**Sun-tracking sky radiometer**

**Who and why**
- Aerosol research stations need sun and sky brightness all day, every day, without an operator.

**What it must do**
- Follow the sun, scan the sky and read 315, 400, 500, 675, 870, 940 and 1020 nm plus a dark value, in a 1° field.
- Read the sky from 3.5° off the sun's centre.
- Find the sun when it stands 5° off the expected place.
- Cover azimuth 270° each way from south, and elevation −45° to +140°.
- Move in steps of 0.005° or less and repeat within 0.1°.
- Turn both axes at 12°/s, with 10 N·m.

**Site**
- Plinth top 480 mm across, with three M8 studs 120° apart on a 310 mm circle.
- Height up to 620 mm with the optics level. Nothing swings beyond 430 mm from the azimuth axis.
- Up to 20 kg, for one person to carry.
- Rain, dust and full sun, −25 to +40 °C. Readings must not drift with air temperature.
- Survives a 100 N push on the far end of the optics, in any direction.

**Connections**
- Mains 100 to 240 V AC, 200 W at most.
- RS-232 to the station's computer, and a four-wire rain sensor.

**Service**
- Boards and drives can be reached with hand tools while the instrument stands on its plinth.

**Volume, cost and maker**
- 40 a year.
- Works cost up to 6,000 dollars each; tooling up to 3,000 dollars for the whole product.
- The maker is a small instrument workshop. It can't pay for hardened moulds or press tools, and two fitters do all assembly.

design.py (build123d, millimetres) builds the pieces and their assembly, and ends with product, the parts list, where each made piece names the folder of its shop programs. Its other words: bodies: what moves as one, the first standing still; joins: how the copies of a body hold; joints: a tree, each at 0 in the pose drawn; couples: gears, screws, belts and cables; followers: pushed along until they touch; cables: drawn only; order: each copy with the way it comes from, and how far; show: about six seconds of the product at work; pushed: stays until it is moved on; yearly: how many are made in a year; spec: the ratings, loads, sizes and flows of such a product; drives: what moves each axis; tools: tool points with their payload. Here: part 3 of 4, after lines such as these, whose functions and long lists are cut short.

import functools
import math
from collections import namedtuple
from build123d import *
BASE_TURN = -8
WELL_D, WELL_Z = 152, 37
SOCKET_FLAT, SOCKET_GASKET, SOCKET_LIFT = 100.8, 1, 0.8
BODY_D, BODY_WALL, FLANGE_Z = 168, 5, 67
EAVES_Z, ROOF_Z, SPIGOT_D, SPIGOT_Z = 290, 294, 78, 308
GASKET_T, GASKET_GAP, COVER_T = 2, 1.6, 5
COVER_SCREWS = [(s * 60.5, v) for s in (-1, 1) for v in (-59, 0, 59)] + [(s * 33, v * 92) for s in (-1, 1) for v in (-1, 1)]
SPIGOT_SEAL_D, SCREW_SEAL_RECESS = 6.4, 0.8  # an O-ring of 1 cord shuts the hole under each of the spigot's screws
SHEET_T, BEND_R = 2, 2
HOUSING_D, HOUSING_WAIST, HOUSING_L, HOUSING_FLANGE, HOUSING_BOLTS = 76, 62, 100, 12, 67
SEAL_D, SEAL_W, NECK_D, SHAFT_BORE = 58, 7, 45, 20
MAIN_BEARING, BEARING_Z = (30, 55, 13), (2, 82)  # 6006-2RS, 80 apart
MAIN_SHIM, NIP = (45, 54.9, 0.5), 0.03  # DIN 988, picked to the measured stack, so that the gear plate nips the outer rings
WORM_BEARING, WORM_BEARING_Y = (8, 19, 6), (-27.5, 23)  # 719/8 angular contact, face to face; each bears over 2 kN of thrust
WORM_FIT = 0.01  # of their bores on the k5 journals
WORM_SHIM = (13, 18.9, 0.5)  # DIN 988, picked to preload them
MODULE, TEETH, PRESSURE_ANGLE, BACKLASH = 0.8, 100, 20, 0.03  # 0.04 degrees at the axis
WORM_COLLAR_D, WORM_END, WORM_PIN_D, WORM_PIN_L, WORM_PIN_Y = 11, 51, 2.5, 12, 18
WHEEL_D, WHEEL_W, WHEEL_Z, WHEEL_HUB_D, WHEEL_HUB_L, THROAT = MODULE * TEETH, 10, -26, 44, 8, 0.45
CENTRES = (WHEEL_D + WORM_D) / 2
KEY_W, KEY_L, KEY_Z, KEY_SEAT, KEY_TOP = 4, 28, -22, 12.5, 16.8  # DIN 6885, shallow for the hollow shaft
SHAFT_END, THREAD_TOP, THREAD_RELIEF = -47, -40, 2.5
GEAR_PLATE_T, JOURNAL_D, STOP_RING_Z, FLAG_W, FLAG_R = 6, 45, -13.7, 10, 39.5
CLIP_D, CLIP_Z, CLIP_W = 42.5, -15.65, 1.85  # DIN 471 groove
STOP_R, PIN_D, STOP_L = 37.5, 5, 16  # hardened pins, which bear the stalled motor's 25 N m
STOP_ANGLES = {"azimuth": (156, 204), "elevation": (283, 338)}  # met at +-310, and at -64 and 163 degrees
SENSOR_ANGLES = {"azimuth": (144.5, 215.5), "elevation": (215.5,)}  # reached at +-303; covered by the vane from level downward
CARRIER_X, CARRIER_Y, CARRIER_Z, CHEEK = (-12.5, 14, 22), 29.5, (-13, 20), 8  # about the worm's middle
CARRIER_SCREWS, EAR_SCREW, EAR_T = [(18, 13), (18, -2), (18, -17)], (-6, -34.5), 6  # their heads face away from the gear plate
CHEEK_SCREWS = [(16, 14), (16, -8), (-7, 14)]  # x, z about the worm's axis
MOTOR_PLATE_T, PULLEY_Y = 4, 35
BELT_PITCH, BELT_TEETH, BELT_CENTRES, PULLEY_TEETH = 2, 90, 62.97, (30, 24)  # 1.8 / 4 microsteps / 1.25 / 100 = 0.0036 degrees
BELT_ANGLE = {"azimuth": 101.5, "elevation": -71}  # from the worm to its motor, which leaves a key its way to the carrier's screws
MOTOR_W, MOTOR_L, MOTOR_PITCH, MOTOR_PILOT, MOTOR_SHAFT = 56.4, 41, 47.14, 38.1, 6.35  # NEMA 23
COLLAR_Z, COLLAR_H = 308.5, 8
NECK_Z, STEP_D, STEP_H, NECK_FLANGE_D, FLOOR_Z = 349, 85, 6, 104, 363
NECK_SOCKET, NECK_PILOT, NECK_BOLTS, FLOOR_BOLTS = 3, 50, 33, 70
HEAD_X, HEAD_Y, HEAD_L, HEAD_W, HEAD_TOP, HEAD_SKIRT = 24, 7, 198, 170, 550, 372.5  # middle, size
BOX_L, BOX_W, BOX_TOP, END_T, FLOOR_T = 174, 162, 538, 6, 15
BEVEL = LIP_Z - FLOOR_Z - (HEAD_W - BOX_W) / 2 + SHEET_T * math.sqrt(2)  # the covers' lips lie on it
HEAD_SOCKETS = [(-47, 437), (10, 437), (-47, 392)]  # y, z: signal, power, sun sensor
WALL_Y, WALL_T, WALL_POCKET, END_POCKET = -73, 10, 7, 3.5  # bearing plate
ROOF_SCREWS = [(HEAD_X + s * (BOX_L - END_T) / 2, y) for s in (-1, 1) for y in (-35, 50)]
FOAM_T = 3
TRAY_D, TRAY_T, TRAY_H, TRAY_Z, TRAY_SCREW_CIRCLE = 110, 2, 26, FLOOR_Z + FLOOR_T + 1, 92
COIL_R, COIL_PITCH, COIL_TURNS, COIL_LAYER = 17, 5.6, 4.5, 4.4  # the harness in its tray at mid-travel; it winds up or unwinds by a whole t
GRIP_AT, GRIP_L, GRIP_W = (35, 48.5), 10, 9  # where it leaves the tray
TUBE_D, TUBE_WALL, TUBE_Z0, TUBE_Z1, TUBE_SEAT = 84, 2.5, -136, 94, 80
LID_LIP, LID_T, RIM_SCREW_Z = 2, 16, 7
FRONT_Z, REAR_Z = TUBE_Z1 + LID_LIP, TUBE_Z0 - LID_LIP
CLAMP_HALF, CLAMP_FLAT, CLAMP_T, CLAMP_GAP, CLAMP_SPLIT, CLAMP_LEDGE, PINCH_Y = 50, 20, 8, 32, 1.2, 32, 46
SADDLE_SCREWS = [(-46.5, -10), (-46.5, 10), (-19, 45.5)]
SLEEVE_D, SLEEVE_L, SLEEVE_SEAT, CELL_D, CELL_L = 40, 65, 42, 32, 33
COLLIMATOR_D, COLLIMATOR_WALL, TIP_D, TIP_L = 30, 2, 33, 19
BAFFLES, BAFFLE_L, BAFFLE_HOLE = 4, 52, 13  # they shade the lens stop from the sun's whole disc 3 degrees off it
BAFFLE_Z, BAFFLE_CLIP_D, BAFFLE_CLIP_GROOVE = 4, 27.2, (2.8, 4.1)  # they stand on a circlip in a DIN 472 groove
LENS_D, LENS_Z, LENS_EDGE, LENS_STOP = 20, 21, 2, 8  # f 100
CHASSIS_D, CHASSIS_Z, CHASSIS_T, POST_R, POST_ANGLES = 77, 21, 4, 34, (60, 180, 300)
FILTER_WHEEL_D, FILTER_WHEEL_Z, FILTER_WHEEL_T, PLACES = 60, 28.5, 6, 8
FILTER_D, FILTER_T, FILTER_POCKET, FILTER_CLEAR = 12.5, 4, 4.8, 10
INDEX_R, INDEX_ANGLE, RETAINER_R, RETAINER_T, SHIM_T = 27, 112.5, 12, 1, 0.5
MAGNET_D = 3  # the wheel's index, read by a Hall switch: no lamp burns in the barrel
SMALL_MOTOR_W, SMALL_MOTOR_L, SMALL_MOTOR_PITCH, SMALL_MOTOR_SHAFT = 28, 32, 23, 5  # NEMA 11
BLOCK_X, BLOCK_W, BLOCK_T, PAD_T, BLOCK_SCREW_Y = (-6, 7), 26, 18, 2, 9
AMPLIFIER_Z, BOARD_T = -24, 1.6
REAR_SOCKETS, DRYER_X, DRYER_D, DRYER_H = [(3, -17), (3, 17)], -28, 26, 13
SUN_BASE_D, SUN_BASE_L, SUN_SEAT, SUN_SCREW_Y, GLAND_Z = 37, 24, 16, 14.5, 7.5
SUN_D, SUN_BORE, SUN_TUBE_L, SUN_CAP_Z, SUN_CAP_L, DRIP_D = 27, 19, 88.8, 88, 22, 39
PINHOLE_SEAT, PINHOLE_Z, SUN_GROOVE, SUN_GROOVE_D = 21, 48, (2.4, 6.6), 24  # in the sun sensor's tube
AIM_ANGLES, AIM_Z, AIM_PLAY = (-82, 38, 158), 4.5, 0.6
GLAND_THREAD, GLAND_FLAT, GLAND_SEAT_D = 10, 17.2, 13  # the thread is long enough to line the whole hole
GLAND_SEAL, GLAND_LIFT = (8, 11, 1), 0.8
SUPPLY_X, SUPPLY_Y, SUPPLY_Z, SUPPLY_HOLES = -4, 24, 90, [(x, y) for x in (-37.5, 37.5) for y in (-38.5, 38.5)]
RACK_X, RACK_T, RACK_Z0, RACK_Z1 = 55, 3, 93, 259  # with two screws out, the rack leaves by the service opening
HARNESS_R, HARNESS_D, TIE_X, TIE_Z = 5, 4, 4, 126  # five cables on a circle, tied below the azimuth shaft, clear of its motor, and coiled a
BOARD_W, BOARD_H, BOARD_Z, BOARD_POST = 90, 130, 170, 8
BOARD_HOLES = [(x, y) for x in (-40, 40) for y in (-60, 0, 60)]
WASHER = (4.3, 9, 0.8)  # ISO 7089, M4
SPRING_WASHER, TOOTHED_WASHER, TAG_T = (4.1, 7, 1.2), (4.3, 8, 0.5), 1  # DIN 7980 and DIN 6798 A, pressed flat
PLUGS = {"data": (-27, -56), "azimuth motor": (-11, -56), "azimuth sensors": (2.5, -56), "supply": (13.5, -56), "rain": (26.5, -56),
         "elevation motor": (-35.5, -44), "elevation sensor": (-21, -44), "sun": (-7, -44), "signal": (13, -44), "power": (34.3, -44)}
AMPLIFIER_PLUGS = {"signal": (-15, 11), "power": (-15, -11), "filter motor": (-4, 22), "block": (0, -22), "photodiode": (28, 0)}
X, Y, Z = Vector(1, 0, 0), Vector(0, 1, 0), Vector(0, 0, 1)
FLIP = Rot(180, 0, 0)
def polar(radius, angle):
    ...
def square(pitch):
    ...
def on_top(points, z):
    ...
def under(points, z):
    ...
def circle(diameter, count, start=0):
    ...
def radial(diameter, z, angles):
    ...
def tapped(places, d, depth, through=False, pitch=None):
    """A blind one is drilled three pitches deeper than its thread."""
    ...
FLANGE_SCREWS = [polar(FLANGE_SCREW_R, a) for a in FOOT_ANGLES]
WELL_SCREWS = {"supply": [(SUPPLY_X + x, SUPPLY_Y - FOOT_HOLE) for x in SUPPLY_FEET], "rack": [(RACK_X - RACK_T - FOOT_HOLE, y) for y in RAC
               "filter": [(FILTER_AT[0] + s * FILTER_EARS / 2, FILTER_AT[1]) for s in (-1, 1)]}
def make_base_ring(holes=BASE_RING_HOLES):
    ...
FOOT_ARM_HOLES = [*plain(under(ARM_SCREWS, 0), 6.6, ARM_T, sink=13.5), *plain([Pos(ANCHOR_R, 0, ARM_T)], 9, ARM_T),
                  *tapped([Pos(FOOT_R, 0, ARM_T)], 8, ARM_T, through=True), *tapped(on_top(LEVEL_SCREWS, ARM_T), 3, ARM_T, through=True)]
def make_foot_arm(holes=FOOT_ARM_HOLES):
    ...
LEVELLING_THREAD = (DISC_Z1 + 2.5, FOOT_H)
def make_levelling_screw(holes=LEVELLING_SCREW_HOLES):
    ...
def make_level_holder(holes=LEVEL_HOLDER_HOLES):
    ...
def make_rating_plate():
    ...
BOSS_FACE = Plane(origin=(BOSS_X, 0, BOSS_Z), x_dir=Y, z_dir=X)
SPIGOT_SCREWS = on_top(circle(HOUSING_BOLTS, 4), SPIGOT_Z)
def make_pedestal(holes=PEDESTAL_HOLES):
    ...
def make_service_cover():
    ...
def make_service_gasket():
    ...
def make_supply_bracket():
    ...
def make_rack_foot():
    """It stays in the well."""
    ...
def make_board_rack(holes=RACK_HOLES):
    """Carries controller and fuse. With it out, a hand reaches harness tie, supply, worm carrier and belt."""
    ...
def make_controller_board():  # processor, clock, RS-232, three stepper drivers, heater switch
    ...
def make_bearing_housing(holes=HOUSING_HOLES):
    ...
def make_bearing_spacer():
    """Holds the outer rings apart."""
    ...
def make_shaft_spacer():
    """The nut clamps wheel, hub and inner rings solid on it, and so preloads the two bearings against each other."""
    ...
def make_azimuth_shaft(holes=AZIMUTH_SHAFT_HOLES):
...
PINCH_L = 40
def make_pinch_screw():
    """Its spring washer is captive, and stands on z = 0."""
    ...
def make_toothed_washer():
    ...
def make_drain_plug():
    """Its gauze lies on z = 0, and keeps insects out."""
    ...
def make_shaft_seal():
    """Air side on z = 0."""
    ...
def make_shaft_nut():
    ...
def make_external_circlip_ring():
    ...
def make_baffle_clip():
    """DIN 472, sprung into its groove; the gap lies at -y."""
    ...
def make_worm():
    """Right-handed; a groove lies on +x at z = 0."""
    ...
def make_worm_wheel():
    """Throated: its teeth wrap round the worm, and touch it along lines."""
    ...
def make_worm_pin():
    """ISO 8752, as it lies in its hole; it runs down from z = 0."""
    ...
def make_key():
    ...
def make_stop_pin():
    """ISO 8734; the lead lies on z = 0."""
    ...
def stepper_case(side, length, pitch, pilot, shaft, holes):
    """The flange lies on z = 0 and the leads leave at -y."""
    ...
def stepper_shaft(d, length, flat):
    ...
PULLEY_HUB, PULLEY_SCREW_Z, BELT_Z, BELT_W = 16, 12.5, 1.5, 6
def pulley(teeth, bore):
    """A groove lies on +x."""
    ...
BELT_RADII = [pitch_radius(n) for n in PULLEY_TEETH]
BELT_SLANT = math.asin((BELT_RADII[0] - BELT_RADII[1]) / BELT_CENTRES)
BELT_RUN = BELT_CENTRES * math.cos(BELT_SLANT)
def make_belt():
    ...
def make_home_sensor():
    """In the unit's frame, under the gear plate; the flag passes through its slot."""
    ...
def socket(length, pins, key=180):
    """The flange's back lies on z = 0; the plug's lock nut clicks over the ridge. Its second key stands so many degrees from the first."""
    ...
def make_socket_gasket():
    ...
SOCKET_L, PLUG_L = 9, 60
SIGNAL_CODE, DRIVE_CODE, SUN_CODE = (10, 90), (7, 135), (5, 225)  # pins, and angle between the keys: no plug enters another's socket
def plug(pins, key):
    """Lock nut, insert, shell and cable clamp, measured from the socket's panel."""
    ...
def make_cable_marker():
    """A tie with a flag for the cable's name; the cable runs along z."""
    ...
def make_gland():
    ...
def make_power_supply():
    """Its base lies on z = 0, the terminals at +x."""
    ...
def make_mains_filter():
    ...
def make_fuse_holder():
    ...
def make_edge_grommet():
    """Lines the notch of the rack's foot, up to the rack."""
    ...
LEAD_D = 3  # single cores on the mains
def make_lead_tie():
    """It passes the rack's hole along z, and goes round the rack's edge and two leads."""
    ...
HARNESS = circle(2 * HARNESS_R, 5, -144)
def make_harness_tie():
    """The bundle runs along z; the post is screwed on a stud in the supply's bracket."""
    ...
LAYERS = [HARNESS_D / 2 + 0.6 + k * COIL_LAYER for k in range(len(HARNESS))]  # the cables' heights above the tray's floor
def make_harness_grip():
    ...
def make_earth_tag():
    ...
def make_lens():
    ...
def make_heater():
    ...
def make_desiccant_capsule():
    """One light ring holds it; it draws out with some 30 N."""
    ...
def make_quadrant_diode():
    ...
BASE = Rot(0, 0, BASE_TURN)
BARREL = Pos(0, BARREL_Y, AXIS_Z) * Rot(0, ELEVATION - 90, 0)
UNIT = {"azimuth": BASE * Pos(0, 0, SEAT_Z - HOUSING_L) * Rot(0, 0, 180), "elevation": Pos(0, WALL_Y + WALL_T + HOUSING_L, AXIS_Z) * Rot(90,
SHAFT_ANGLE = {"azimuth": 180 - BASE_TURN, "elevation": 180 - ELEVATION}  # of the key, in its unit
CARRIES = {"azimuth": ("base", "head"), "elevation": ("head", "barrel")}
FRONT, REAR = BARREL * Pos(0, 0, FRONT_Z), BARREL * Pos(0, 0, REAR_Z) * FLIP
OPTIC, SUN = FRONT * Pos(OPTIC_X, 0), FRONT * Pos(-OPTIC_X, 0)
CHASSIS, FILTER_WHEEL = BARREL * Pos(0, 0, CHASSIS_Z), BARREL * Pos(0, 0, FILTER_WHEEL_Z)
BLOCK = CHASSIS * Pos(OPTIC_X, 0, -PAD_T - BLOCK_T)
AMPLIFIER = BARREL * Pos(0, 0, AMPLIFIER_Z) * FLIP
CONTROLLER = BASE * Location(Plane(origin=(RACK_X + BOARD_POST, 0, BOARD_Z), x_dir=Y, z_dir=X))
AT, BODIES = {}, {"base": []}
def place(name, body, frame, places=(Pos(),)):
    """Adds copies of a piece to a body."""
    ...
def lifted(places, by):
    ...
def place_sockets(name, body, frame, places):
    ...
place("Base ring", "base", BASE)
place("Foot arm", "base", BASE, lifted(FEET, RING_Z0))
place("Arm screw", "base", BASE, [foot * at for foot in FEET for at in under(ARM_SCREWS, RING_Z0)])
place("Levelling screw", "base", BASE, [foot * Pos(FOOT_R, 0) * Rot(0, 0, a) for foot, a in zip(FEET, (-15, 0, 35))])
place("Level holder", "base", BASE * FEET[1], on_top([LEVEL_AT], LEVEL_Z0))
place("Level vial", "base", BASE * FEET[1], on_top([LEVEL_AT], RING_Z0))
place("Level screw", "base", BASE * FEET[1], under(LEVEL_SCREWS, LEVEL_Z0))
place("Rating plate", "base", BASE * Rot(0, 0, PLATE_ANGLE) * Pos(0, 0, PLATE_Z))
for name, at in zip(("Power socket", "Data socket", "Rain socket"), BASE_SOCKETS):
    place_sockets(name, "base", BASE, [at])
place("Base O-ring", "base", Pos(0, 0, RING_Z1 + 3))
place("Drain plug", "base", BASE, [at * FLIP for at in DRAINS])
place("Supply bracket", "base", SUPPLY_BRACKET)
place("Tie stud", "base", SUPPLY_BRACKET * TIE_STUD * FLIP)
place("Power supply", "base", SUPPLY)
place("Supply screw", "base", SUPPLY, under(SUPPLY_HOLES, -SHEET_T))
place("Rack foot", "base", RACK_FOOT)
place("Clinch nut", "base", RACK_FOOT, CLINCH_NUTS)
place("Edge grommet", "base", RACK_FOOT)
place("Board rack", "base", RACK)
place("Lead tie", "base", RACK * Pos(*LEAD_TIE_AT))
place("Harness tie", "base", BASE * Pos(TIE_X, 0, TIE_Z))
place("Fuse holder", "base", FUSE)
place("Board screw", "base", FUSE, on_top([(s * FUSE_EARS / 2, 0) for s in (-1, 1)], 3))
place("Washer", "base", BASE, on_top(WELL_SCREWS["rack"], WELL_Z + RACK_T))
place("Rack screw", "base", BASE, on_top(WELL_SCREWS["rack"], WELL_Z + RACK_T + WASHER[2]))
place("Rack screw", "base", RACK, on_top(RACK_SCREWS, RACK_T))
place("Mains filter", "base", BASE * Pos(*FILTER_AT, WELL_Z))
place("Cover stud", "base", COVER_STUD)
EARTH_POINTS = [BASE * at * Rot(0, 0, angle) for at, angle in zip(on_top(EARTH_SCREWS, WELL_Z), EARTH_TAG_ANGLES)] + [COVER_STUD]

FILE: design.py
for at, fastener in zip(EARTH_POINTS, ("Earth screw", "Earth screw", "Stud nut")):  # the teeth bite bare metal, under a smear of contact grease
    for name, thickness in (("Toothed washer", TOOTHED_WASHER[2]), ("Earth tag", TAG_T), ("Washer", WASHER[2]), ("Spring washer", SPRING_WASHER[2]), (fastener, 0)):
        place(name, "base", at)
        at = at * Pos(0, 0, thickness)
for group, thickness in (("supply", SHEET_T), ("filter", 1.5)):
    place("Well screw", "base", BASE, on_top(WELL_SCREWS[group], WELL_Z + thickness))
place("Short standoff", "base", CONTROLLER, on_top(BOARD_HOLES, -BOARD_POST))
place("Standoff nut", "base", CONTROLLER, under(BOARD_HOLES, -BOARD_POST - RACK_T))
place("Controller board", "base", CONTROLLER)
place("Board screw", "base", CONTROLLER, on_top(BOARD_HOLES, BOARD_T))
place("Pedestal", "base", BASE)
place("Flange screw", "base", BASE, on_top(FLANGE_SCREWS, FLANGE_Z))
place("Spigot O-ring", "base", BASE, lifted(SPIGOT_SCREWS, -SCREW_SEAL_RECESS / 2))
place("Spigot screw", "base", BASE, SPIGOT_SCREWS)
place("Shaft seal", "base", Pos(0, 0, SPIGOT_Z) * FLIP)
place("Service gasket", "base", BASE * Location(BOSS_FACE))
place("Service cover", "base", BASE * Location(BOSS_FACE.offset(GASKET_GAP)))
place("Cover screw", "base", BASE * Location(BOSS_FACE), on_top(COVER_SCREWS, GASKET_GAP + COVER_T))

WORM, MOTOR, HUBS = {}, {}, {"azimuth": "Dog hub", "elevation": "Vane hub"}
for axis, unit in UNIT.items():
    (fixed, turning), title = CARRIES[axis], axis.capitalize()
    shaft, carrier = unit * Rot(0, 0, SHAFT_ANGLE[axis]), unit * Pos(CENTRES, 0, WHEEL_Z)
    WORM[axis] = worm = carrier * Rot(-90, 0, 0)
    MOTOR[axis] = motor = worm * Pos(*motor_at(axis), CARRIER_Y)
    belt = worm * Rot(0, 0, BELT_ANGLE[axis]) * Pos(0, 0, PULLEY_Y)
    first_tooth = (0.5 - BELT_RUN / BELT_PITCH) % 1 * BELT_PITCH  # on the motor's pulley
    driven = belt * Rot(0, 0, 90 - math.degrees(BELT_SLANT - BELT_PITCH / 2 / BELT_RADII[0]))
    driving = belt * Pos(BELT_CENTRES, 0) * Rot(0, 0, 90 - math.degrees(BELT_SLANT + first_tooth / BELT_RADII[1]))
    place("Bearing housing", fixed, unit)
    place("Main bearing outer ring", fixed, unit, [Pos(0, 0, z) for z in BEARING_Z])
    place("Main bearing inner ring", turning, unit, [Pos(0, 0, z) for z in (HUB_Z1, BEARING_Z[1])])
    place("Bearing spacer", fixed, unit * Pos(0, 0, BEARING_Z[0] + MAIN_BEARING[2]))
    place("Shaft spacer", turning, unit * Pos(0, 0, HUB_Z1 + MAIN_BEARING[2]))
    place("Main shim", fixed, unit * Pos(0, 0, BEARING_Z[0] - MAIN_SHIM[2]))
    place("Gear plate", fixed, unit)
    place("Gear plate screw", fixed, unit, under(circle(HOUSING_BOLTS, 4), -GEAR_PLATE_T))
    place("Stop pin", fixed, unit, under([polar(STOP_R, a) for a in STOP_ANGLES[axis]], 0))
    place("Home sensor", fixed, unit * Pos(0, 0, -GEAR_PLATE_T), [Rot(0, 0, a) for a in SENSOR_ANGLES[axis]])
    place("Sensor screw", fixed, unit, sensor_screws(SENSOR_ANGLES[axis], -GEAR_PLATE_T - 4))
    place(f"{title} shaft", turning, shaft)
    place("Key", turning, shaft * Pos(KEY_SEAT, 0, KEY_Z) * Rot(0, 90, 0))
    place("Worm wheel", turning, shaft * Pos(0, 0, WHEEL_Z))
    place(HUBS[axis], turning, shaft)
    place("Shaft nut", turning, shaft * Pos(0, 0, WHEEL_Z - WHEEL_W / 2 - WHEEL_HUB_L) * FLIP)
    place("Worm carrier", fixed, carrier)
    place("Carrier screw", fixed, carrier, under(CARRIER_SCREWS, CARRIER_Z[0]))
    place("Ear screw", fixed, carrier, under([EAR_SCREW], EAR_Z))
    meshed = worm * Rot(0, 0, -TEETH * SHAFT_ANGLE[axis] % 360)
    place("Worm shaft", f"{axis} worm", meshed)
    place("Worm", f"{axis} worm", meshed)
    place("Worm pin", f"{axis} worm", meshed, worm_pin(WORM_PIN_L))
    place("Worm bearing outer ring", fixed, worm, [Pos(0, 0, y) for y in WORM_BEARING_Y])
    place("Worm bearing inner ring", f"{axis} worm", worm, [Pos(0, 0, y) for y in WORM_BEARING_Y])
    place("Worm shim", fixed, worm * Pos(0, 0, CARRIER_Y - WORM_SHIM[2]))
    place(f"{title} motor plate", fixed, worm * Pos(0, 0, CARRIER_Y))
    place("Motor plate screw", fixed, worm, on_top([(x, -z) for x, z in CHEEK_SCREWS], CARRIER_Y + MOTOR_PLATE_T))
    MOTOR[axis] = motor * Rot(0, 0, -90 if axis == "azimuth" else 0)
    place("Axis motor", fixed, MOTOR[axis])
    place("Motor screw", fixed, motor, under(square(MOTOR_PITCH), -5))
    place("Axis motor shaft", f"{axis} rotor", driving * Pos(0, 0, CARRIER_Y - PULLEY_Y))
    place("Worm pulley", f"{axis} worm", driven)
    place("Motor pulley", f"{axis} rotor", driving)
    place("Pulley screw", f"{axis} worm", driven, radial(WORM_BEARING[0] + 8, PULLEY_SCREW_Z, (0, 90)))
    place("Pulley screw", f"{axis} rotor", driving, radial(MOTOR_SHAFT + 7, PULLEY_SCREW_Z, (0,)) + radial(MOTOR_SHAFT + 8, PULLEY_SCREW_Z, (90,)))
    place("Belt", fixed, belt * Pos(0, 0, BELT_Z))
place("Stop ring", "stop ring", UNIT["azimuth"] * Pos(0, 0, STOP_RING_Z))
place("Circlip", "base", UNIT["azimuth"] * Pos(0, 0, CLIP_Z + 0.05))


def place_connectors(body, places):
    """Signal, drive and sun sensor, in this order."""
    for at, socket_name, plug_name in zip(places, SOCKETS, CABLE_PLUGS):
        place_sockets(socket_name, body, Pos(), [at])
        place(plug_name, body, at * Pos(0, 0, SOCKET_LIFT))


SOCKETS, CABLE_PLUGS = ("Socket", "Drive socket", "Sun socket"), ("Plug", "Drive plug", "Sun plug")
MARKERS = {"head": [((203, -47, 433), -15), ((200, 10, 430), -25)], "barrel": [((186, -157, 366), -60), ((196, -123, 361), -55)]}  # place and slope, on the two loops
HOOD_GAP = (HEAD_L - BOX_L) / 2
place("Rain collar", "head", Pos(0, 0, COLLAR_Z))
place("Collar screw", "head", Pos(0, 0, COLLAR_Z) * COLLAR_SCREW * Pos(0, 0, 16 - (SPIGOT_D - NECK_D) / 2))
place("Neck flange", "head", Pos(0, 0, NECK_Z))
place("Neck screw", "head", Pos(), on_top(circle(NECK_BOLTS, 4, 45), FLOOR_Z + 3))
place("Head floor", "head", Pos())
place("Floor screw", "head", Pos(), on_top(circle(FLOOR_BOLTS, 6, 30), FLOOR_Z + FLOOR_WEB))
place("Cable tray", "head", Pos())
place("Tray screw", "head", Pos(), on_top(TRAY_SCREWS, TRAY_FOOT_Z))
place("Harness grip", "head", Pos(*GRIP_AT, TRAY_FLOOR))
place("Bearing plate", "head", Pos())
place("Housing screw", "head", UNIT["elevation"], on_top(circle(HOUSING_BOLTS, 4), HOUSING_L + WALL_T))
place("Shaft seal", "head", UNIT["elevation"] * Pos(0, 0, HOUSING_L + WALL_T) * FLIP)
place("Front end plate", "head", Pos(BOX_X[0] - END_T, 0))
place("Rear end plate", "head", Pos(BOX_X[1] + END_T, 0))
place("End plate screw", "head", Pos(), edge_screws(FLOOR_EDGE + WALL_EDGE, END_T))
place("Roof", "head", Pos())
place("Roof screw", "head", Pos(), on_top(ROOF_SCREWS, BOX_TOP + SHEET_T))
place_connectors("head", [Location(Plane(origin=(BOX_X[1] + END_T, y, z), x_dir=Z, z_dir=X)) for y, z in HEAD_SOCKETS])
place("Short standoff", "head", Pos(), edge_screws(HOOD_POSTS[:4], END_T))
place("Hood standoff", "head", Pos(), edge_screws(HOOD_POSTS[4:], END_T))
place("Head gasket", "head", Pos(HEAD_X, BOX_Y[1] + FOAM_T, FLOOR_Z + BEVEL + 2) * Rot(90, 0, 0))
place("Near cover", "head", SIDES[0])
place("Far cover", "head", SIDES[1])
place("Lip screw", "head", Pos(), [side * at for side in SIDES for at in lip_screws()])
place("Hood", "head", Pos(HEAD_X, HEAD_Y))
place("Hood screw", "head", Pos(), edge_screws(HOOD_POSTS, END_T + HOOD_GAP))

CLAMPS = [Pos(0, 0, s * (CLAMP_GAP + CLAMP_T) / 2) for s in (1, -1)]
place("Barrel arm", "barrel", BARREL)
place("Barrel arm screw", "barrel", BARREL, CRADLE_SCREWS)
place("Clamp saddle", "barrel", BARREL, CLAMPS)
place("Saddle screw", "barrel", BARREL, on_top(SADDLE_SCREWS, CLAMP_GAP / 2 + CLAMP_T) + under(SADDLE_SCREWS, -CLAMP_GAP / 2 - CLAMP_T))
place("Clamp cap", "barrel", BARREL, CLAMPS)
place("Pinch screw", "barrel", BARREL, [clamp * at for clamp in CLAMPS for at in pinch_screws(CLAMP_LEDGE)])
place("Barrel tube", "barrel", BARREL)
place("Front plate", "barrel", FRONT)
place("Rear plate", "barrel", REAR)
place("Plate O-ring", "barrel", Pos(), lifted([FRONT, REAR], LID_GROOVE_Z))
place("Rim screw", "barrel", BARREL, RIM_SCREWS)
place("Lens cell", "barrel", OPTIC)
place("Cell O-ring", "barrel", OPTIC * Pos(0, 0, -SEAL_RECESS / 2))
place("Lens", "barrel", OPTIC * Pos(0, 0, LENS_Z))
place("Lens O-ring", "barrel", OPTIC * Pos(0, 0, LENS_Z - SEAL_RECESS / 2))

place("Lens ring", "barrel", OPTIC * Pos(0, 0, LENS_RING_Z))
place("Sleeve", "barrel", OPTIC)
place("Set screw", "barrel", OPTIC, SLEEVE_SET_SCREWS)
place("Tube screw", "barrel", OPTIC, lifted(SLEEVE_SCREW, 8 - (SLEEVE_D - COLLIMATOR_D) / 2))
place("Collimator", "barrel", OPTIC * Pos(0, 0, SLEEVE_SEAT))
place("Baffle clip", "barrel", OPTIC * Pos(0, 0, SLEEVE_SEAT + BAFFLE_CLIP_GROOVE[0]))
place("Baffle", "barrel", OPTIC, [Pos(0, 0, SLEEVE_SEAT + BAFFLE_Z + k * BAFFLE_L) for k in range(BAFFLES)])
place("Tip ring", "barrel", OPTIC * Pos(0, 0, SLEEVE_SEAT + BAFFLE_Z + BAFFLES * BAFFLE_L + 2 - TIP_L))
place("Sun sensor base", "barrel", SUN)
place("Sun sensor O-ring", "barrel", SUN, [Pos(0, 0, SEAL_RECESS / 2), Pos(0, 0, SUN_SEAT + SUN_TUBE_L + SEAL_RECESS / 2)])
place("Screw O-ring", "barrel", FRONT, on_top(SUN_SCREWS, -SCREW_SEAL_RECESS / 2))
place("Sun tube O-ring", "barrel", SUN * Pos(0, 0, (SUN_SEAL_Z + SUN_SEAT) / 2))
place("Sun sensor screw", "barrel", FRONT, under(SUN_SCREWS, -LID_T))
place("Quadrant diode", "barrel", SUN * Pos(0, 0, DIODE_Z))
place("Gland seal", "barrel", SUN * GLAND)
place("Gland", "barrel", SUN * GLAND * Pos(0, 0, GLAND_LIFT))
place("Sun sensor tube", "barrel", SUN * Pos(0, 0, SUN_SEAT))
AIM_TIP = SUN_D / 2 - (AIM_Z - 1.2 - SUN_GROOVE[0])  # the chamfer of each screw's tip lies on the groove's flank
place("Sun tube screw", "barrel", SUN, lifted(AIM_SCREWS, 8 + AIM_TIP - SUN_BASE_D / 2))
place("Pinhole disc", "barrel", SUN * Pos(0, 0, SUN_SEAT + PINHOLE_Z - SHIM_T))
place("Sun window", "barrel", SUN * Pos(0, 0, SUN_SEAT + SUN_TUBE_L + SEAL_RECESS))
place("Sun sensor cap", "barrel", SUN * Pos(0, 0, SUN_CAP_Z))
FRONT_POST, REAR_POST, REAR_STUD = FRONT_Z - LID_T - CHASSIS_Z - CHASSIS_T, CHASSIS_Z - AMPLIFIER_Z, CHASSIS_T + 4
place("Front standoff", "barrel", FRONT, under(POSTS, -LID_T))
place("Optics chassis", "barrel", CHASSIS)
place("Rear standoff", "barrel", CHASSIS, under(POSTS, 0))
place("Filter motor", "barrel", CHASSIS)
place("Filter motor screw", "barrel", CHASSIS, on_top(square(SMALL_MOTOR_PITCH), CHASSIS_T))
place("Index sensor", "barrel", CHASSIS, on_top([polar(INDEX_R, INDEX_ANGLE)], -4))
place("Insulating pad", "barrel", BLOCK * Pos(0, 0, BLOCK_T))
place("Detector block", "barrel", BLOCK)
place("Block screw", "barrel", BLOCK, on_top(BLOCK_SCREWS, BLOCK_T + PAD_T + CHASSIS_T))
place("Field stop", "barrel", BLOCK * Pos(0, 0, BLOCK_T - SHIM_T))
place("Photodiode", "barrel", BLOCK * Pos(0, 0, DIODE_POCKET - 5))
place("Thermistor", "barrel", BLOCK, on_top([THERMISTOR_AT], 0))
place("Heater", "barrel", BLOCK * Pos(BLOCK_X[1], 0, 1))
place("Foam jacket", "barrel", BLOCK * Pos(0, 0, 1))
place("Amplifier board", "barrel", AMPLIFIER)
place("Board screw", "barrel", AMPLIFIER, on_top(POSTS, BOARD_T))
place_connectors("barrel", [REAR * at * Rot(0, 0, 180) for at in on_top(REAR_SOCKETS[::-1], 0)])
for body, markers in MARKERS.items():
    place("Cable marker", body, Pos(), [Pos(*at) * Rot(0, -90 - slope, 0) for at, slope in markers])
place("Desiccant case", "barrel", REAR * Pos(DRYER_X, 0))
place("Desiccant O-ring", "barrel", REAR * Pos(DRYER_X, 0, -SEAL_RECESS / 2))
place("Desiccant capsule", "barrel", REAR * Pos(DRYER_X, 0, DRYER_END - CAPSULE_GRIP))
place("Desiccant window", "barrel", REAR * Pos(DRYER_X, 0, DRYER_H - 2.5))
place("Filter motor shaft", "filter wheel", CHASSIS)
place("Filter wheel", "filter wheel", FILTER_WHEEL)
place("Set screw", "filter wheel", FILTER_WHEEL * HUB_SCREW * Pos(0, 0, -0.5))
place("Index magnet", "filter wheel", FILTER_WHEEL * Pos(*polar(INDEX_R, INDEX_ANGLE)))
place("Filter", "filter wheel", FILTER_WHEEL, on_top(FILTERS, FILTER_WHEEL_T - FILTER_POCKET))
place("Filter O-ring", "filter wheel", FILTER_WHEEL, on_top(FILTERS, FILTER_WHEEL_T - (FILTER_POCKET - FILTER_T) / 2))
place("Filter retainer", "filter wheel", FILTER_WHEEL * Pos(0, 0, FILTER_WHEEL_T))
place("Retainer screw", "filter wheel", FILTER_WHEEL, on_top(RETAINER_SCREWS, FILTER_WHEEL_T + RETAINER_T))

SCREWS = {
    "Arm screw": ("ISO10642", 6, 20), "Level screw": ("ISO7380", 3, 10), "Socket screw": ("ISO7045", 3, 10), "Supply screw": ("ISO7045", 3, 4),
    "Rack screw": ("ISO7045", 4, 8), "Well screw": ("ISO7045", 4, 6), "Board screw": ("ISO7045", 3, 6), "Flange screw": ("ISO4762", 6, 20),
    "Spigot screw": ("ISO7380", 4, 35), "Cover screw": ("ISO7045", 4, 12), "Gear plate screw": ("ISO4762", 4, 16), "Sensor screw": ("ISO7045", 3, 10),
    "Carrier screw": ("ISO4762", 4, 40), "Motor plate screw": ("ISO7380", 4, 10), "Motor screw": ("ISO4762", 4, 10), "Pulley screw": ("ISO4026", 4, 4),
    "Collar screw": ("ISO4026", 3, 16), "Neck screw": ("ISO4762", 5, 25), "Floor screw": ("ISO4762", 5, 20), "Housing screw": ("ISO7380", 4, 20),
    "End plate screw": ("ISO7380", 4, 12), "Roof screw": ("ISO7045", 3, 8), "Lip screw": ("ISO7045", 4, 8), "Hood screw": ("ISO7045", 3, 8),
    "Barrel arm screw": ("ISO10642", 4, 20), "Saddle screw": ("ISO10642", 3, 16), "Rim screw": ("ISO7045", 3, 8),
    "Set screw": ("ISO4026", 3, 4), "Tube screw": ("ISO4762", 3, 8), "Sun tube screw": ("ISO4762", 3, 8), "Sun sensor screw": ("ISO4762", 3, 25),
    "Filter motor screw": ("ISO7045", 2.5, 6), "Block screw": ("ISO7045", 3, 12), "Retainer screw": ("ISO7045", 2, 6),
    "Earth screw": ("ISO7045", 4, 12), "Ear screw": ("ISO4762", 4, 12), "Tray screw": ("ISO7045", 3, 8)}
O_RINGS = {"Base O-ring": (159.5, 1.5), "Plate O-ring": (77.5, 1.5), "Cell O-ring": (25, 1.5), "Lens O-ring": (14.5, 1.5), "Sun sensor O-ring": (19, 1.5),
           "Desiccant O-ring": (17, 1.5), "Filter O-ring": (10.5, 1), "Screw O-ring": (3.5, 1), "Sun tube O-ring": (22.5, 1), "Spigot O-ring": (4, 1)}


def copies(name, shape=None):
    """Every copy of a piece in its place; screws and O-rings come from their tables."""
    if shape is None:
        shape = screw(*SCREWS[name]) if name in SCREWS else o_ring(*O_RINGS[name])
    return [at * shape for at in AT[name]]


if __name__ == "__main__":
    assembly = Compound(children=[
        *copies("Base ring", make_base_ring()),  # Base ring
        *copies("Foot arm", make_foot_arm()),  # Foot arm
        *copies("Arm screw"),  # Arm screw
        *copies("Levelling screw", make_levelling_screw()),  # Levelling screw
        *copies("Level holder", make_level_holder()),  # Level holder
        *copies("Level vial", bush(0, 20, 8)),  # Level vial
        *copies("Level screw"),  # Level screw
        *copies("Rating plate", make_rating_plate()),  # Rating plate
        *copies("Socket gasket", make_socket_gasket()),  # Socket gasket
        *copies("Power socket", socket(13, 3)),  # Power socket
        *copies("Data socket", socket(13, 8)),  # Data socket
        *copies("Rain socket", socket(13, 4)),  # Rain socket
        *copies("Socket screw"),  # Socket screw
        *copies("Base O-ring"),  # Base O-ring
        *copies("Drain plug", make_drain_plug()),  # Drain plug
        *copies("Supply bracket", make_supply_bracket()),  # Supply bracket
        *copies("Tie stud", make_tie_stud()),  # Tie stud
        *copies("Power supply", make_power_supply()),  # Power supply
        *copies("Supply screw"),  # Supply screw
        *copies("Rack foot", make_rack_foot()),  # Rack foot
        *copies("Clinch nut", make_clinch_nut()),  # Clinch nut
        *copies("Board rack", make_board_rack()),  # Board rack
        *copies("Lead tie", make_lead_tie()),  # Lead tie
        *copies("Edge grommet", make_edge_grommet()),  # Edge grommet
        *copies("Harness tie", make_harness_tie()),  # Harness tie
        *copies("Fuse holder", make_fuse_holder()),  # Fuse holder
        *copies("Washer", bush(*WASHER)),  # Washer
        *copies("Rack screw"),  # Rack screw
        *copies("Mains filter", make_mains_filter()),  # Mains filter
        *copies("Earth tag", make_earth_tag()),  # Earth tag
        *copies("Toothed washer", make_toothed_washer()),  # Toothed washer
        *copies("Spring washer", make_spring_washer()),  # Spring washer
        *copies("Earth screw"),  # Earth screw
        *copies("Well screw"),  # Well screw
        *copies("Short standoff", standoff(BOARD_POST)),  # Short standoff
        *copies("Standoff nut", nut(3, 5.5, 2.4)),  # Standoff nut
        *copies("Controller board", make_controller_board()),  # Controller board
        *copies("Board screw"),  # Board screw
        *copies("Pedestal", make_pedestal()),  # Pedestal
        *copies("Flange screw"),  # Flange screw
        *copies("Spigot O-ring"),  # Spigot O-ring
        *copies("Spigot screw"),  # Spigot screw
        *copies("Shaft seal", make_shaft_seal()),  # Shaft seal
        *copies("Service gasket", make_service_gasket()),  # Service gasket
        *copies("Service cover", make_service_cover()),  # Service cover
        *copies("Cover screw"),  # Cover screw
        *copies("Cover stud", make_cover_stud()),  # Cover stud
        *copies("Stud nut", nut(4, 7, 3.2)),  # Stud nut
        *copies("Bearing housing", make_bearing_housing()),  # Bearing housing
        *copies("Main bearing outer ring", outer_ring(*MAIN_BEARING)),  # Main bearing outer ring
        *copies("Main bearing inner ring", inner_ring(*MAIN_BEARING)),  # Main bearing inner ring
        *copies("Bearing spacer", make_bearing_spacer()),  # Bearing spacer
        *copies("Shaft spacer", make_shaft_spacer()),  # Shaft spacer
        *copies("Main shim", bush(*MAIN_SHIM)),  # Main shim
        *copies("Gear plate", make_gear_plate()),  # Gear plate
        *copies("Gear plate screw"),  # Gear plate screw
        *copies("Stop pin", make_stop_pin()),  # Stop pin
        *copies("Home sensor", make_home_sensor()),  # Home sensor
        *copies("Sensor screw"),  # Sensor screw
        *copies("Circlip", make_external_circlip_ring()),  # Circlip
        *copies("Azimuth shaft", make_azimuth_shaft()),  # Azimuth shaft
        *copies("Key", make_key()),  # Key
        *copies("Worm wheel", make_worm_wheel()),  # Worm wheel
        *copies("Dog hub", make_dog_hub()),  # Dog hub
        *copies("Vane hub", make_vane_hub()),  # Vane hub
        *copies("Shaft nut", make_shaft_nut()),  # Shaft nut
        *copies("Worm carrier", make_worm_carrier()),  # Worm carrier
        *copies("Carrier screw"),  # Carrier screw
        *copies("Ear screw"),  # Ear screw
        *copies("Worm shaft", make_worm_shaft()),  # Worm shaft
        *copies("Worm", make_worm()),  # Worm
        *copies("Worm pin", make_worm_pin()),  # Worm pin
        *copies("Worm bearing outer ring", outer_ring(*WORM_BEARING)),  # Worm bearing outer ring
        *copies("Worm bearing inner ring", inner_ring(WORM_BEARING[0] - WORM_FIT, *WORM_BEARING[1:])),  # Worm bearing inner ring
        *copies("Worm shim", bush(*WORM_SHIM)),  # Worm shim
        *copies("Azimuth motor plate", make_azimuth_motor_plate()),  # Azimuth motor plate
        *copies("Motor plate screw"),  # Motor plate screw
        *copies("Axis motor", stepper_case(MOTOR_W, MOTOR_L, MOTOR_PITCH, MOTOR_PILOT, MOTOR_SHAFT, (5.1, 5))),  # Axis motor
        *copies("Motor screw"),  # Motor screw
        *copies("Axis motor shaft", stepper_shaft(MOTOR_SHAFT, 21, 0.5)),  # Axis motor shaft
        *copies("Worm pulley", pulley(PULLEY_TEETH[0], WORM_BEARING[0])),  # Worm pulley
        *copies("Motor pulley", pulley(PULLEY_TEETH[1], MOTOR_SHAFT)),  # Motor pulley
        *copies("Pulley screw"),  # Pulley screw
        *copies("Belt", make_belt()),  # Belt
        *copies("Elevation shaft", make_elevation_shaft()),  # Elevation shaft
        *copies("Elevation motor plate", make_elevation_motor_plate()),  # Elevation motor plate
        *copies("Stop ring", make_stop_ring()),  # Stop ring
        *copies("Rain collar", make_rain_collar()),  # Rain collar
        *copies("Collar screw"),  # Collar screw
        *copies("Neck flange", make_neck_flange()),  # Neck flange
        *copies("Neck screw"),  # Neck screw
        *copies("Harness grip", make_harness_grip()),  # Harness grip
        *copies("Head floor", make_head_floor()),  # Head floor
        *copies("Floor screw"),  # Floor screw
        *copies("Cable tray", make_cable_tray()),  # Cable tray
        *copies("Tray screw"),  # Tray screw
        *copies("Bearing plate", make_bearing_plate()),  # Bearing plate
        *copies("Housing screw"),  # Housing screw
        *copies("Front end plate", make_front_end_plate()),  # Front end plate
        *copies("Rear end plate", make_rear_end_plate()),  # Rear end plate
        *copies("End plate screw"),  # End plate screw
        *copies("Roof", make_roof()),  # Roof
        *copies("Roof screw"),  # Roof screw
        *copies("Socket", socket(SOCKET_L, *SIGNAL_CODE)),  # Socket
        *copies("Drive socket", socket(SOCKET_L, *DRIVE_CODE)),  # Drive socket
        *copies("Sun socket", socket(SOCKET_L, *SUN_CODE)),  # Sun socket
        *copies("Plug", plug(*SIGNAL_CODE)),  # Plug
        *copies("Drive plug", plug(*DRIVE_CODE)),  # Drive plug
        *copies("Sun plug", plug(*SUN_CODE)),  # Sun plug
        *copies("Cable marker", make_cable_marker()),  # Cable marker
        *copies("Hood standoff", standoff(HOOD_GAP - SHEET_T)),  # Hood standoff
        *copies("Head gasket", make_head_gasket()),  # Head gasket
        *copies("Near cover", make_near_cover()),  # Near cover
        *copies("Far cover", make_far_cover()),  # Far cover
        *copies("Lip screw"),  # Lip screw
        *copies("Hood", make_hood()),  # Hood
        *copies("Hood screw"),  # Hood screw
        *copies("Barrel arm", make_barrel_arm()),  # Barrel arm
        *copies("Barrel arm screw"),  # Barrel arm screw
        *copies("Clamp saddle", make_clamp_saddle()),  # Clamp saddle
        *copies("Saddle screw"),  # Saddle screw
        *copies("Clamp cap", make_clamp_cap()),  # Clamp cap
        *copies("Pinch screw", make_pinch_screw()),  # Pinch screw
        *copies("Barrel tube", make_barrel_tube()),  # Barrel tube
        *copies("Front plate", make_front_plate()),  # Front plate
        *copies("Rear plate", make_rear_plate()),  # Rear plate
        *copies("Plate O-ring"),  # Plate O-ring
        *copies("Rim screw"),  # Rim screw
        *copies("Lens cell", make_lens_cell()),  # Lens cell
        *copies("Cell O-ring"),  # Cell O-ring
        *copies("Lens", make_lens()),  # Lens
        *copies("Lens O-ring"),  # Lens O-ring
        *copies("Lens ring", make_lens_ring()),  # Lens ring
        *copies("Sleeve", make_sleeve()),  # Sleeve
        *copies("Set screw"),  # Set screw
        *copies("Tube screw"),  # Tube screw
        *copies("Collimator", make_collimator()),  # Collimator
        *copies("Baffle clip", make_baffle_clip()),  # Baffle clip
        *copies("Baffle", make_baffle()),  # Baffle
        *copies("Tip ring", make_tip_ring()),  # Tip ring
        *copies("Sun sensor base", make_sun_sensor_base()),  # Sun sensor base
        *copies("Sun sensor O-ring"),  # Sun sensor O-ring
        *copies("Screw O-ring"),  # Screw O-ring
        *copies("Sun tube O-ring"),  # Sun tube O-ring
        *copies("Sun sensor screw"),  # Sun sensor screw
        *copies("Quadrant diode", make_quadrant_diode()),  # Quadrant diode
        *copies("Gland seal", bush(*GLAND_SEAL)),  # Gland seal
        *copies("Gland", make_gland()),  # Gland
        *copies("Sun sensor tube", make_sun_sensor_tube()),  # Sun sensor tube
        *copies("Sun tube screw"),  # Sun tube screw
        *copies("Pinhole disc", make_pinhole_disc()),  # Pinhole disc
        *copies("Sun window", bush(0, 22.5, 2)),  # Sun window
        *copies("Sun sensor cap", make_sun_sensor_cap()),  # Sun sensor cap
        *copies("Front standoff", standoff(FRONT_POST)),  # Front standoff
        *copies("Optics chassis", make_optics_chassis()),  # Optics chassis
        *copies("Rear standoff", standoff(REAR_POST, REAR_STUD)),  # Rear standoff
        *copies("Filter motor", stepper_case(SMALL_MOTOR_W, SMALL_MOTOR_L, SMALL_MOTOR_PITCH, 22, SMALL_MOTOR_SHAFT, (2.5, 2.5))),  # Filter motor
        *copies("Filter motor screw"),  # Filter motor screw
        *copies("Index sensor", bush(0, 5, 10)),  # Index sensor
        *copies("Insulating pad", make_insulating_pad()),  # Insulating pad
        *copies("Detector block", make_detector_block()),  # Detector block
        *copies("Block screw"),  # Block screw
        *copies("Field stop", make_field_stop()),  # Field stop
        *copies("Photodiode", bush(0, 8.2, 5)),  # Photodiode
        *copies("Thermistor", bush(0, 2, 5)),  # Thermistor
        *copies("Heater", make_heater()),  # Heater
        *copies("Foam jacket", make_foam_jacket()),  # Foam jacket
        *copies("Amplifier board", make_amplifier_board()),  # Amplifier board
        *copies("Desiccant case", make_desiccant_case()),  # Desiccant case
        *copies("Desiccant O-ring"),  # Desiccant O-ring
        *copies("Desiccant capsule", make_desiccant_capsule()),  # Desiccant capsule
        *copies("Desiccant window", bush(0, 19, 2)),  # Desiccant window
        *copies("Filter motor shaft", stepper_shaft(SMALL_MOTOR_SHAFT, 20, 0)),  # Filter motor shaft
        *copies("Filter wheel", make_filter_wheel()),  # Filter wheel
        *copies("Index magnet", bush(0, MAGNET_D, FILTER_WHEEL_T)),  # Index magnet
        *copies("Filter", bush(0, FILTER_D, FILTER_T)),  # Filter
        *copies("Filter O-ring"),  # Filter O-ring
        *copies("Filter retainer", make_filter_retainer()),  # Filter retainer
        *copies("Retainer screw"),  # Retainer screw
    ])


# ================================================================ product
def made(name, material, finish, **more):
    return {name: {"folder": name.lower().replace(" ", "_"), "material": material, "finish": finish, **more}}


def bought(name, what, material, finish, grams, **more):
    return {name: {"bought": what, "material": material, "finish": finish, "grams": grams, **more}}


def thread(male, d, pitch, span, at=Pos()):
    return {"male": male, "d": d, "pitch": pitch, "from": point(at, 0, 0, span[0]), "to": point(at, 0, 0, span[1])}


def threads_of(holes):
    return [thread(False, hole.d, hole.pitch, (0, -hole.depth), hole.at) for hole in holes if hole.kind == "tapped"]


def point(frame, x=0, y=0, z=0):
    return [round(v, 3) for v in (frame * Pos(x, y, z)).position]


def way(frame, along=Z):
    return [round(v, 6) for v in (frame * Pos(along)).position - frame.position]


def named(name, numbers=None):
    return [f"{name}-{n}" for n in numbers or range(1, len(AT[name]) + 1)]


def of(body, *names):
    return [copy for copy in BODIES[body] if copy.rpartition("-")[0] in names]


def put(what, coming=None, travel=30):
    """Steps that bring copies in, from the way given, or each along its own z."""
    steps = {}
    for copy in named(what) if isinstance(what, str) else what:
        name, _, number = copy.rpartition("-")
        steps.setdefault(tuple(coming or way(AT[name][int(number) - 1])), []).append(copy)
    return [{"put": group, "from": list(along), "travel": travel} for along, group in steps.items()]


def fitted(copies_, how):
    return [{"put": [copy], "in_place": how} for copy in copies_]


def aside(name, steps, coming, travel):
    return [{"group": name, "steps": steps}, {"put": [f"@{name}"], "from": list(coming), "travel": travel}]


def axis_unit(axis, n):
    """Both axes are built alike on the bench: bearings, shaft, hub, wheel, worm, motor and belt. The mesh is set at its tightest place, and packed with grease."""
    (fixed, turning), unit, title = CARRIES[axis], UNIT[axis], axis.capitalize()
    up, down, out, side, back = (way(unit, v) for v in (Z, -Z, X, Y, -Y))
    rings = lambda kind, k: [f"{kind} bearing {ring} ring-{2 * n - 1 + k}" for ring in ("outer", "inner")]
    worm = [*put([f"Worm shaft-{n}"]), *put([f"Worm-{n}"], side, 70), *put([f"Worm pin-{n}"], travel=15), *put(rings("Worm", 0), back, 10), *put(rings("Worm", 1), side, 35)]
    stop_ring = put("Stop ring", down, 35) + put("Circlip", down, 35) if axis == "azimuth" else []
    return [
        *put([f"Bearing housing-{n}"]), *put(rings("Main", 1), down, 100), *put(f"{title} shaft", up, 155), *put([f"Shaft spacer-{n}"], down, 135),
        *put([f"Bearing spacer-{n}"], down, 135), *put(rings("Main", 0), down, 65), *put([f"Main shim-{n}"], down, 55), *put([f"Key-{n}"], travel=10),
        *aside(f"{axis} gear plate", put([f"Gear plate-{n}"]) + put(of(fixed, "Stop pin"), down, 10), down, 55), *put(of(fixed, "Gear plate screw")),
        *stop_ring, *put(of(fixed, "Home sensor"), down), *put(of(fixed, "Sensor screw")),
        *put(HUBS[axis], down, 55), *put([f"Worm wheel-{n}"], down, 30), *put([f"Shaft nut-{n}"], down, 15),
        *aside(f"{axis} worm drive", put([f"Worm carrier-{n}"]) + aside(f"{axis} worm", worm, side, 70), out, 45),
        *put(of(fixed, "Carrier screw"), travel=45), *put(of(fixed, "Ear screw")),
        *put([f"Worm shim-{n}"], side), *put(f"{title} motor plate", side), *put(of(fixed, "Motor plate screw")), *put([f"Axis motor-{n}", f"Axis motor shaft-{n}"], back, 60), *put(of(fixed, "Motor screw")),
        *put([f"Worm pulley-{n}", f"Motor pulley-{n}"], side, 20), *put(of(f"{axis} worm", "Pulley screw") + of(f"{axis} rotor", "Pulley screw"), travel=8),
        *fitted([f"Belt-{n}"], "wound")]  # the endless belt is slipped over the pulleys with the motor loose


def cable(d, finish, *stops):
    """Each stop is (body, frame, place) or (body, frame, place, direction); between its neighbours a stop needs none."""
    places, through = [Vector(point(stop[1], *stop[2])) for stop in stops], []
    for k, (body, frame, _, *given) in enumerate(stops):
        before, after = places[k] - places[max(k - 1, 0)], places[min(k + 1, len(stops) - 1)] - places[k]
        along = Vector(way(frame, Vector(given[0]))) if given else sum((v.normalized() for v in (before, after) if v.length), Vector())
        through.append([body, [round(v, 2) for v in places[k]], [round(v, 3) for v in along.normalized()]])
    return {"d": d, "finish": finish, "through": through}


def on(body, frame, *places):
    """Stops on one body: each a place, or a place and a direction."""
    return [(body, frame, *(p if isinstance(p[0], tuple) else (p,))) for p in places]


def from_plug(name):
    """From a plug of the controller, down its face and toward the notch under the rack."""
    y, z = PLUGS[name][0], BOARD_Z + PLUGS[name][1]
    x = RACK_X + BOARD_POST + (7 if PLUGS[name][1] < -50 else 12)
    return on("base", BASE, ((x, y, z), -Z), (x - 1, y * 0.8, 97))

def harness(name, k, finish, *ends):
    """One of the five cables that rise through the azimuth shaft. They lie one on another in the tray, laced into a band, and wind clockwise outward to the grip."""
    (x, y), lane, layer, step = HARNESS[k], 5 * (k - 2), (2 - k) % len(HARNESS), 36
    z, end, lip = TRAY_FLOOR + LAYERS[layer], round(360 * COIL_TURNS), BASE_TURN + math.degrees(math.atan2(y, x)) - 3 * step
    coil = [((*polar(COIL_R + COIL_PITCH * a / 360, 90 + end - a), z), (*polar(1, end - a), 0)) for a in range((2 * layer + 3) * step, end - 2 * step, step)]
    return cable(HARNESS_D, finish, *from_plug(name), *on("base", BASE, ((RACK_X - 4, lane, 74), -X), ((x + TIE_X, y, TIE_Z), Z), ((x, y, 150), Z)),
                 *on("head", BASE, ((x, y, 340), Z), ((x, y, z - 27), Z)),
                 *on("head", Pos(), ((*polar(11.2, lip), z - 3), (*polar(1, lip - 56), 0.4)), *coil, ((0, GRIP_AT[1], z), X), ((GRIP_AT[0] + GRIP_L / 2 + TRAY_T, GRIP_AT[1], z), X), *ends))


def service_loop(k, plug_name, finish):
    """From a socket in the rear plate to the amplifier. Its slack turns let the plate lie beside the barrel while the plugs are made."""
    (x, y), (low, high), steps = REAR_SOCKETS[k], (TUBE_Z0 + 34, AMPLIFIER_Z - 32), 14
    coil = [(x + u, v, low + (high - low) * n / steps) for n in range(steps + 1) for u, v in [polar(abs(y), math.copysign(60 * n, y))]]
    return cable(3.2, finish, *on("barrel", REAR, ((x, y, SOCKET_PINS), -Z)), *on("barrel", BARREL, *coil),
                 *on("barrel", AMPLIFIER, ((*AMPLIFIER_PLUGS[plug_name], BOARD_T + 6), -Z)))


def marked(body, k):
    """The stop at a marker of an outer loop, which runs from the head to the barrel."""
    return on(body, AT["Cable marker"][k + 2 * (body == "barrel")], ((0, 0, 0), Z if body == "barrel" else -Z))


WORLD, UP, DOWN = Pos(), [0, 0, 1], [0, 0, -1]
AHEAD, ASTERN, OUTBOARD, INBOARD = (way(BARREL, v) for v in (Z, -Z, -Y, Y))
PLUG_MOUTH, SOCKET_PINS = SOCKET_LIFT + PLUG_L - 4, SOCKET_LIFT - 14  # where the cables end, from the panel
PLUG_X, SOCKET_BACK = (BOX_X[1] + END_T + z for z in (PLUG_MOUTH, SOCKET_PINS))
ALUMINIUM, SHEET, STAINLESS = "aluminium 6061-T6", "aluminium 5052-H32", "stainless steel 303"
WHITE, CLEAR, BLACK = "white paint", "anodised aluminium", "black anodised"
AXIS_MOTOR, FILTER_MOTOR = "NEMA stepper motor 23, 56 x 41, D shaft 6.35, 0.55 N m, 1.5 A", "NEMA stepper motor 11, 28 x 32, round shaft 5, 0.06 N m, 0.67 A"
CONNECTOR = "waterproof one-touch circular connector, shell size 20"
SHAFT_THREAD = thread(True, 30, 1.5, (SHAFT_END, THREAD_TOP))
BOARD_UP = way(CONTROLLER)
FUSE_LEAD_X, FUSE_LEAD_Y = [RACK_X - RACK_T + k * LEAD_D for k in (1.5, 0.5)], -(BOARD_W + LEAD_D) / 2  # in their tie

product = {
    "name": "Sun-tracking sky radiometer",
    "yearly": 40,
    "pieces": {
        **made("Base ring", ALUMINIUM, WHITE), **made("Foot arm", ALUMINIUM, CLEAR, threads=threads_of(FOOT_ARM_HOLES)),
        **made("Levelling screw", STAINLESS, "stainless steel", threads=[thread(True, 8, 1.25, LEVELLING_THREAD)]),
        **made("Level holder", ALUMINIUM, CLEAR), **made("Rating plate", SHEET, BLACK),
        **made("Pedestal", "aluminium A356", WHITE), **made("Service cover", SHEET, WHITE), **made("Service gasket", "rubber EPDM", "grey rubber"),
        **made("Supply bracket", SHEET, "aluminium"), **made("Rack foot", SHEET, "aluminium"), **made("Board rack", SHEET, "aluminium"),
        **made("Controller board", "FR4", "green plastic"), **made("Cable tray", "PA12", "white plastic"),
        **made("Bearing housing", ALUMINIUM, "aluminium"), **made("Bearing spacer", ALUMINIUM, "aluminium"), **made("Gear plate", ALUMINIUM, "aluminium"),
        **made("Shaft spacer", ALUMINIUM, "aluminium"),
        **made("Azimuth shaft", STAINLESS, "stainless steel", threads=[SHAFT_THREAD]), **made("Elevation shaft", STAINLESS, "stainless steel", threads=[SHAFT_THREAD]),
        **made("Stop ring", "stainless steel 304", "stainless steel"), **made("Dog hub", ALUMINIUM, "aluminium"), **made("Vane hub", ALUMINIUM, "aluminium"),
        **made("Worm shaft", STAINLESS, "stainless steel"), **made("Worm carrier", ALUMINIUM, "aluminium"),
        **made("Azimuth motor plate", SHEET, "aluminium"), **made("Elevation motor plate", SHEET, "aluminium"),
        **made("Rain collar", ALUMINIUM, CLEAR), **made("Neck flange", ALUMINIUM, CLEAR), **made("Head floor", ALUMINIUM, WHITE),
        **made("Bearing plate", ALUMINIUM, CLEAR), **made("Front end plate", ALUMINIUM, CLEAR), **made("Rear end plate", ALUMINIUM, CLEAR),
        **made("Roof", SHEET, "aluminium"), **made("Head gasket", "foam", "black foam"),
        **made("Near cover", SHEET, WHITE), **made("Far cover", SHEET, WHITE), **made("Hood", SHEET, WHITE),
        **made("Barrel arm", ALUMINIUM, CLEAR), **made("Clamp saddle", ALUMINIUM, CLEAR), **made("Clamp cap", ALUMINIUM, CLEAR),
        **made("Barrel tube", ALUMINIUM, CLEAR), **made("Front plate", ALUMINIUM, CLEAR, threads=threads_of(FRONT_PLATE_HOLES)),
        **made("Rear plate", ALUMINIUM, CLEAR, threads=threads_of(REAR_PLATE_HOLES)),
        **made("Lens cell", ALUMINIUM, BLACK, threads=[thread(True, 24, 1, CELL_THREAD), thread(False, 22, 1, RING_THREAD)]),
        **made("Lens ring", ALUMINIUM, BLACK, threads=[thread(True, 22, 1, LENS_RING_THREAD)]),
        **made("Sleeve", ALUMINIUM, BLACK), **made("Collimator", ALUMINIUM, CLEAR, threads=[thread(True, COLLIMATOR_D, 1, COLLIMATOR_THREAD)]),
        **made("Baffle", ALUMINIUM, BLACK), **made("Tip ring", ALUMINIUM, CLEAR, threads=[thread(False, COLLIMATOR_D, 1, TIP_THREAD)]),
        **made("Optics chassis", SHEET, BLACK), **made("Filter wheel", ALUMINIUM, BLACK), **made("Filter retainer", SHEET, BLACK),
        **made("Detector block", ALUMINIUM, BLACK), **made("Insulating pad", "acetal (POM)", "black plastic"), **made("Foam jacket", "foam", "grey foam"),
        **made("Field stop", "stainless steel 304", "blackened steel"), **made("Amplifier board", "FR4", "green plastic"),
        **made("Desiccant case", ALUMINIUM, CLEAR, threads=[thread(True, 16, 1, DRYER_THREAD)]), **made("Sun sensor base", ALUMINIUM, CLEAR),
        **made("Sun sensor tube", ALUMINIUM, CLEAR, threads=[thread(True, 24, 1, SUN_THREAD)]),
        **made("Sun sensor cap", ALUMINIUM, CLEAR, threads=[thread(False, 24, 1, SUN_CAP_THREAD)]), **made("Pinhole disc", "stainless steel 304", "blackened steel"),

        **{name: {"bought": f"{standard} M{d}x{length}", "material": "stainless steel 304", "finish": "stainless steel"} for name, (standard, d, length) in SCREWS.items()},
        **{name: {"bought": f"ORING {bore}x{cord}", "material": "rubber EPDM"} for name, (bore, cord) in O_RINGS.items()},
        "Standoff nut": {"bought": "ISO4032 M3"},
        **{name: {"bought": what, "material": "stainless steel 304", "finish": "stainless steel"} for name, what in (("Stud nut", "ISO4032 M4"), ("Washer", "ISO7089 M4"))},
        "Clinch nut": {"bought": "CLINCH M4"}, "Tie stud": {"bought": "STUD M3x10"}, "Index magnet": {"bought": f"MAGNET {MAGNET_D}x{FILTER_WHEEL_T}"},
        **bought("Spring washer", "spring lock washer M4, DIN 7980, square section, 4.1 x 7 x 1.2", "stainless spring steel 301", "stainless steel", 0.19),
        **bought("Pinch screw", f"socket cap screw M4 x {PINCH_L} with captive spring washer", "stainless steel 304", "stainless steel", 5.1,
                 threads=[thread(True, 4, 0.7, (SPRING_WASHER[2] - PINCH_L + 20, SPRING_WASHER[2] - PINCH_L))]),
        **bought("Toothed washer", "serrated lock washer M4, DIN 6798 A, 4.3 x 8 x 0.5", "stainless spring steel 301", "stainless steel", 0.13),
        **bought("Cover stud", f"weld stud M4 x {STUD_L} without flange, aluminium AlMg3", SHEET, "aluminium", 0.35, threads=[thread(True, 4, 0.7, (0.5, STUD_L))]),
        **bought("Worm", "ground worm of a lapped set, module 0.8, one start, right hand, pitch diameter 16, bore 8", "case-hardening steel 16MnCr5, 58 HRC", "ground steel", 38),
        **bought("Worm wheel", "throated worm wheel of a lapped set, module 0.8, 100 teeth, CuSn12, bore 30 with keyway", "phosphor bronze", "bronze", 440),
        **bought("Worm pin", "slotted spring pin ISO 8752 2.5 x 12, heavy duty, 4.38 kN", "spring steel", "oiled spring steel", 0.274, flexible=True),
        **bought("Stop pin", f"hardened dowel pin {PIN_D} m6 x {STOP_L}, steel, ISO 8734", "hardened steel, 60 HRC", "ground steel", 2.47),
        **bought("Main shim", "shim ring 45 x 55 x 0.5, steel, DIN 988", "steel", "bright steel", 3),
        **bought("Worm shim", "shim ring 13 x 19 x 0.5, steel, DIN 988", "steel", "bright steel", 0.6),
        **bought("Worm bearing outer ring", "angular contact ball bearing 719/8, 8 x 19 x 6", "bearing steel 100Cr6", "ground steel", 5),
        **bought("Worm bearing inner ring", "angular contact ball bearing 719/8, 8 x 19 x 6", "bearing steel 100Cr6", "ground steel", 2),
        **bought("Main bearing outer ring", "sealed ball bearing 6006-2RS, 30 x 55 x 13", "bearing steel 100Cr6", "ground steel", 76),
        **bought("Main bearing inner ring", "sealed ball bearing 6006-2RS, 30 x 55 x 13", "bearing steel 100Cr6", "ground steel", 40),
        **bought("Shaft seal", "rotary shaft seal 45 x 58 x 7, type A, nbr", "rubber", "black rubber", 16),
        **bought("Shaft nut", "slotted ring or lock nut M30x1.5, 6 slots, 38 x 5", "brass", "nickel", 17.8, threads=[thread(False, 30, 1.5, (0, 5))]),
        **bought("Circlip", "shaft circlip DIN 471 45 x 1.75, groove 42.5 x 1.85", "spring steel", "blackened spring steel", 7.219),
        **bought("Baffle clip", "bore circlip DIN 472 26 x 1.2, groove 27.2 x 1.3", "spring steel", "blackened spring steel", 1.593),
        **bought("Key", f"parallel key DIN6885 A 4 x 4 x {KEY_L}, steel C45", "steel C45", "bright steel", 3.4),
        **bought("Axis motor", AXIS_MOTOR, "laminated steel", "black paint", 444), **bought("Axis motor shaft", AXIS_MOTOR, STAINLESS, "ground steel", 6),
        **bought("Filter motor", FILTER_MOTOR, "laminated steel", "black paint", 106, threads=threads_of(tapped(on_top(square(SMALL_MOTOR_PITCH), 0), 2.5, 2.5))),
        **bought("Filter motor shaft", FILTER_MOTOR, STAINLESS, "ground steel", 3.5),
        **{k: v for name, teeth, bore in zip(("Worm pulley", "Motor pulley"), PULLEY_TEETH, (WORM_BEARING[0], MOTOR_SHAFT)) for k, v in bought(
            name, f"timing pulley GT2, {teeth} teeth, 6 mm belt, bore {bore}", "aluminium 6061", "aluminium", 8,
            threads=threads_of(tapped(radial(PULLEY_HUB, PULLEY_SCREW_Z, (0, 90)), 4, (PULLEY_HUB - bore) / 2))).items()},
        **bought("Belt", "timing belt round-tooth 2 mm, 6 wide, endless, 180 long, 90 teeth", "rubber", "black rubber", 1.4, flexible=True),
        **bought("Home sensor", "slotted optical switch 5 V, 5 mm slot", "PBT-GF30", "black plastic", 3),
        **{k: v for name, length, stud in (("Short standoff", BOARD_POST, 6), ("Hood standoff", HOOD_GAP - SHEET_T, 6),
                                              ("Front standoff", FRONT_POST, 6), ("Rear standoff", REAR_POST, REAR_STUD)) for k, v in bought(
            name, f"male-female hexagon standoff M3 x {length:g} + {stud}, 5.5 across flats", STAINLESS, "stainless steel", round(0.2 * length, 1),
            threads=[thread(True, 3, 0.5, (0, -stud)), thread(False, 3, 0.5, (length, length - 6.5))]).items()},
        **bought("Power socket", f"{CONNECTOR}, flanged mains inlet, 3 pins, 250 V 15 A", "PA6-GF30 V0", "black plastic", 24),
        **bought("Data socket", f"{CONNECTOR}, flanged RS-232 socket, 8 pins", "PA6-GF30", "black plastic", 24),
        **bought("Rain socket", f"{CONNECTOR}, flanged rain sensor socket, 4 pins", "PA6-GF30", "black plastic", 24),
        **{k: v for socket_name, plug_name, (pins, key) in zip(SOCKETS, CABLE_PLUGS, (SIGNAL_CODE, DRIVE_CODE, SUN_CODE)) for k, v in (
            bought(socket_name, f"{CONNECTOR}, flanged socket, {pins} pins, 5 A, keyed {key}", "PA6-GF30", "black plastic", 22)
            | bought(plug_name, f"{CONNECTOR}, cable plug with cable clamp, {pins} pins, 5 A, keyed {key}", "PA6-GF30", "black plastic", 36)).items()},
        **bought("Socket gasket", "flange gasket 30 x 30 x 1, sold with the socket", "rubber EPDM", "black rubber", 0.6),
        **bought("Cable marker", "marker cable tie 2.5 wide, with a flag", "PA6", "white plastic", 0.3),
        **bought("Gland seal", "flat sealing washer 8 x 11 x 1, sold with the gland", "rubber EPDM", "black rubber", 0.1),
        **bought("Gland", "brass cable gland M8 x 1.25, long thread, cable 3 to 5 mm, IP68", "brass", "nickel", 9, threads=[thread(True, 8, 1.25, (0, -GLAND_THREAD))]),
        **bought("Power supply", "enclosed power supply 100-240 V AC to 24 V 75 W, 3.2 A, 99 x 97 x 30", "aluminium", "aluminium", 250,
                 threads=threads_of(tapped(under(SUPPLY_HOLES, 0), 3, 3))),
        **bought("Mains filter", "mains filter 250 V 3 A", "steel", "nickel", 50),
        **bought("Fuse holder", "touch-proof chassis fuse holder 250 V with fuse 5 x 20, T 2 A", "PA6-GF30 V0", "black plastic", 12),
        **bought("Edge grommet", "grommet strip for a 3 mm panel, 105 long", "rubber EPDM", "black rubber", 1.5),
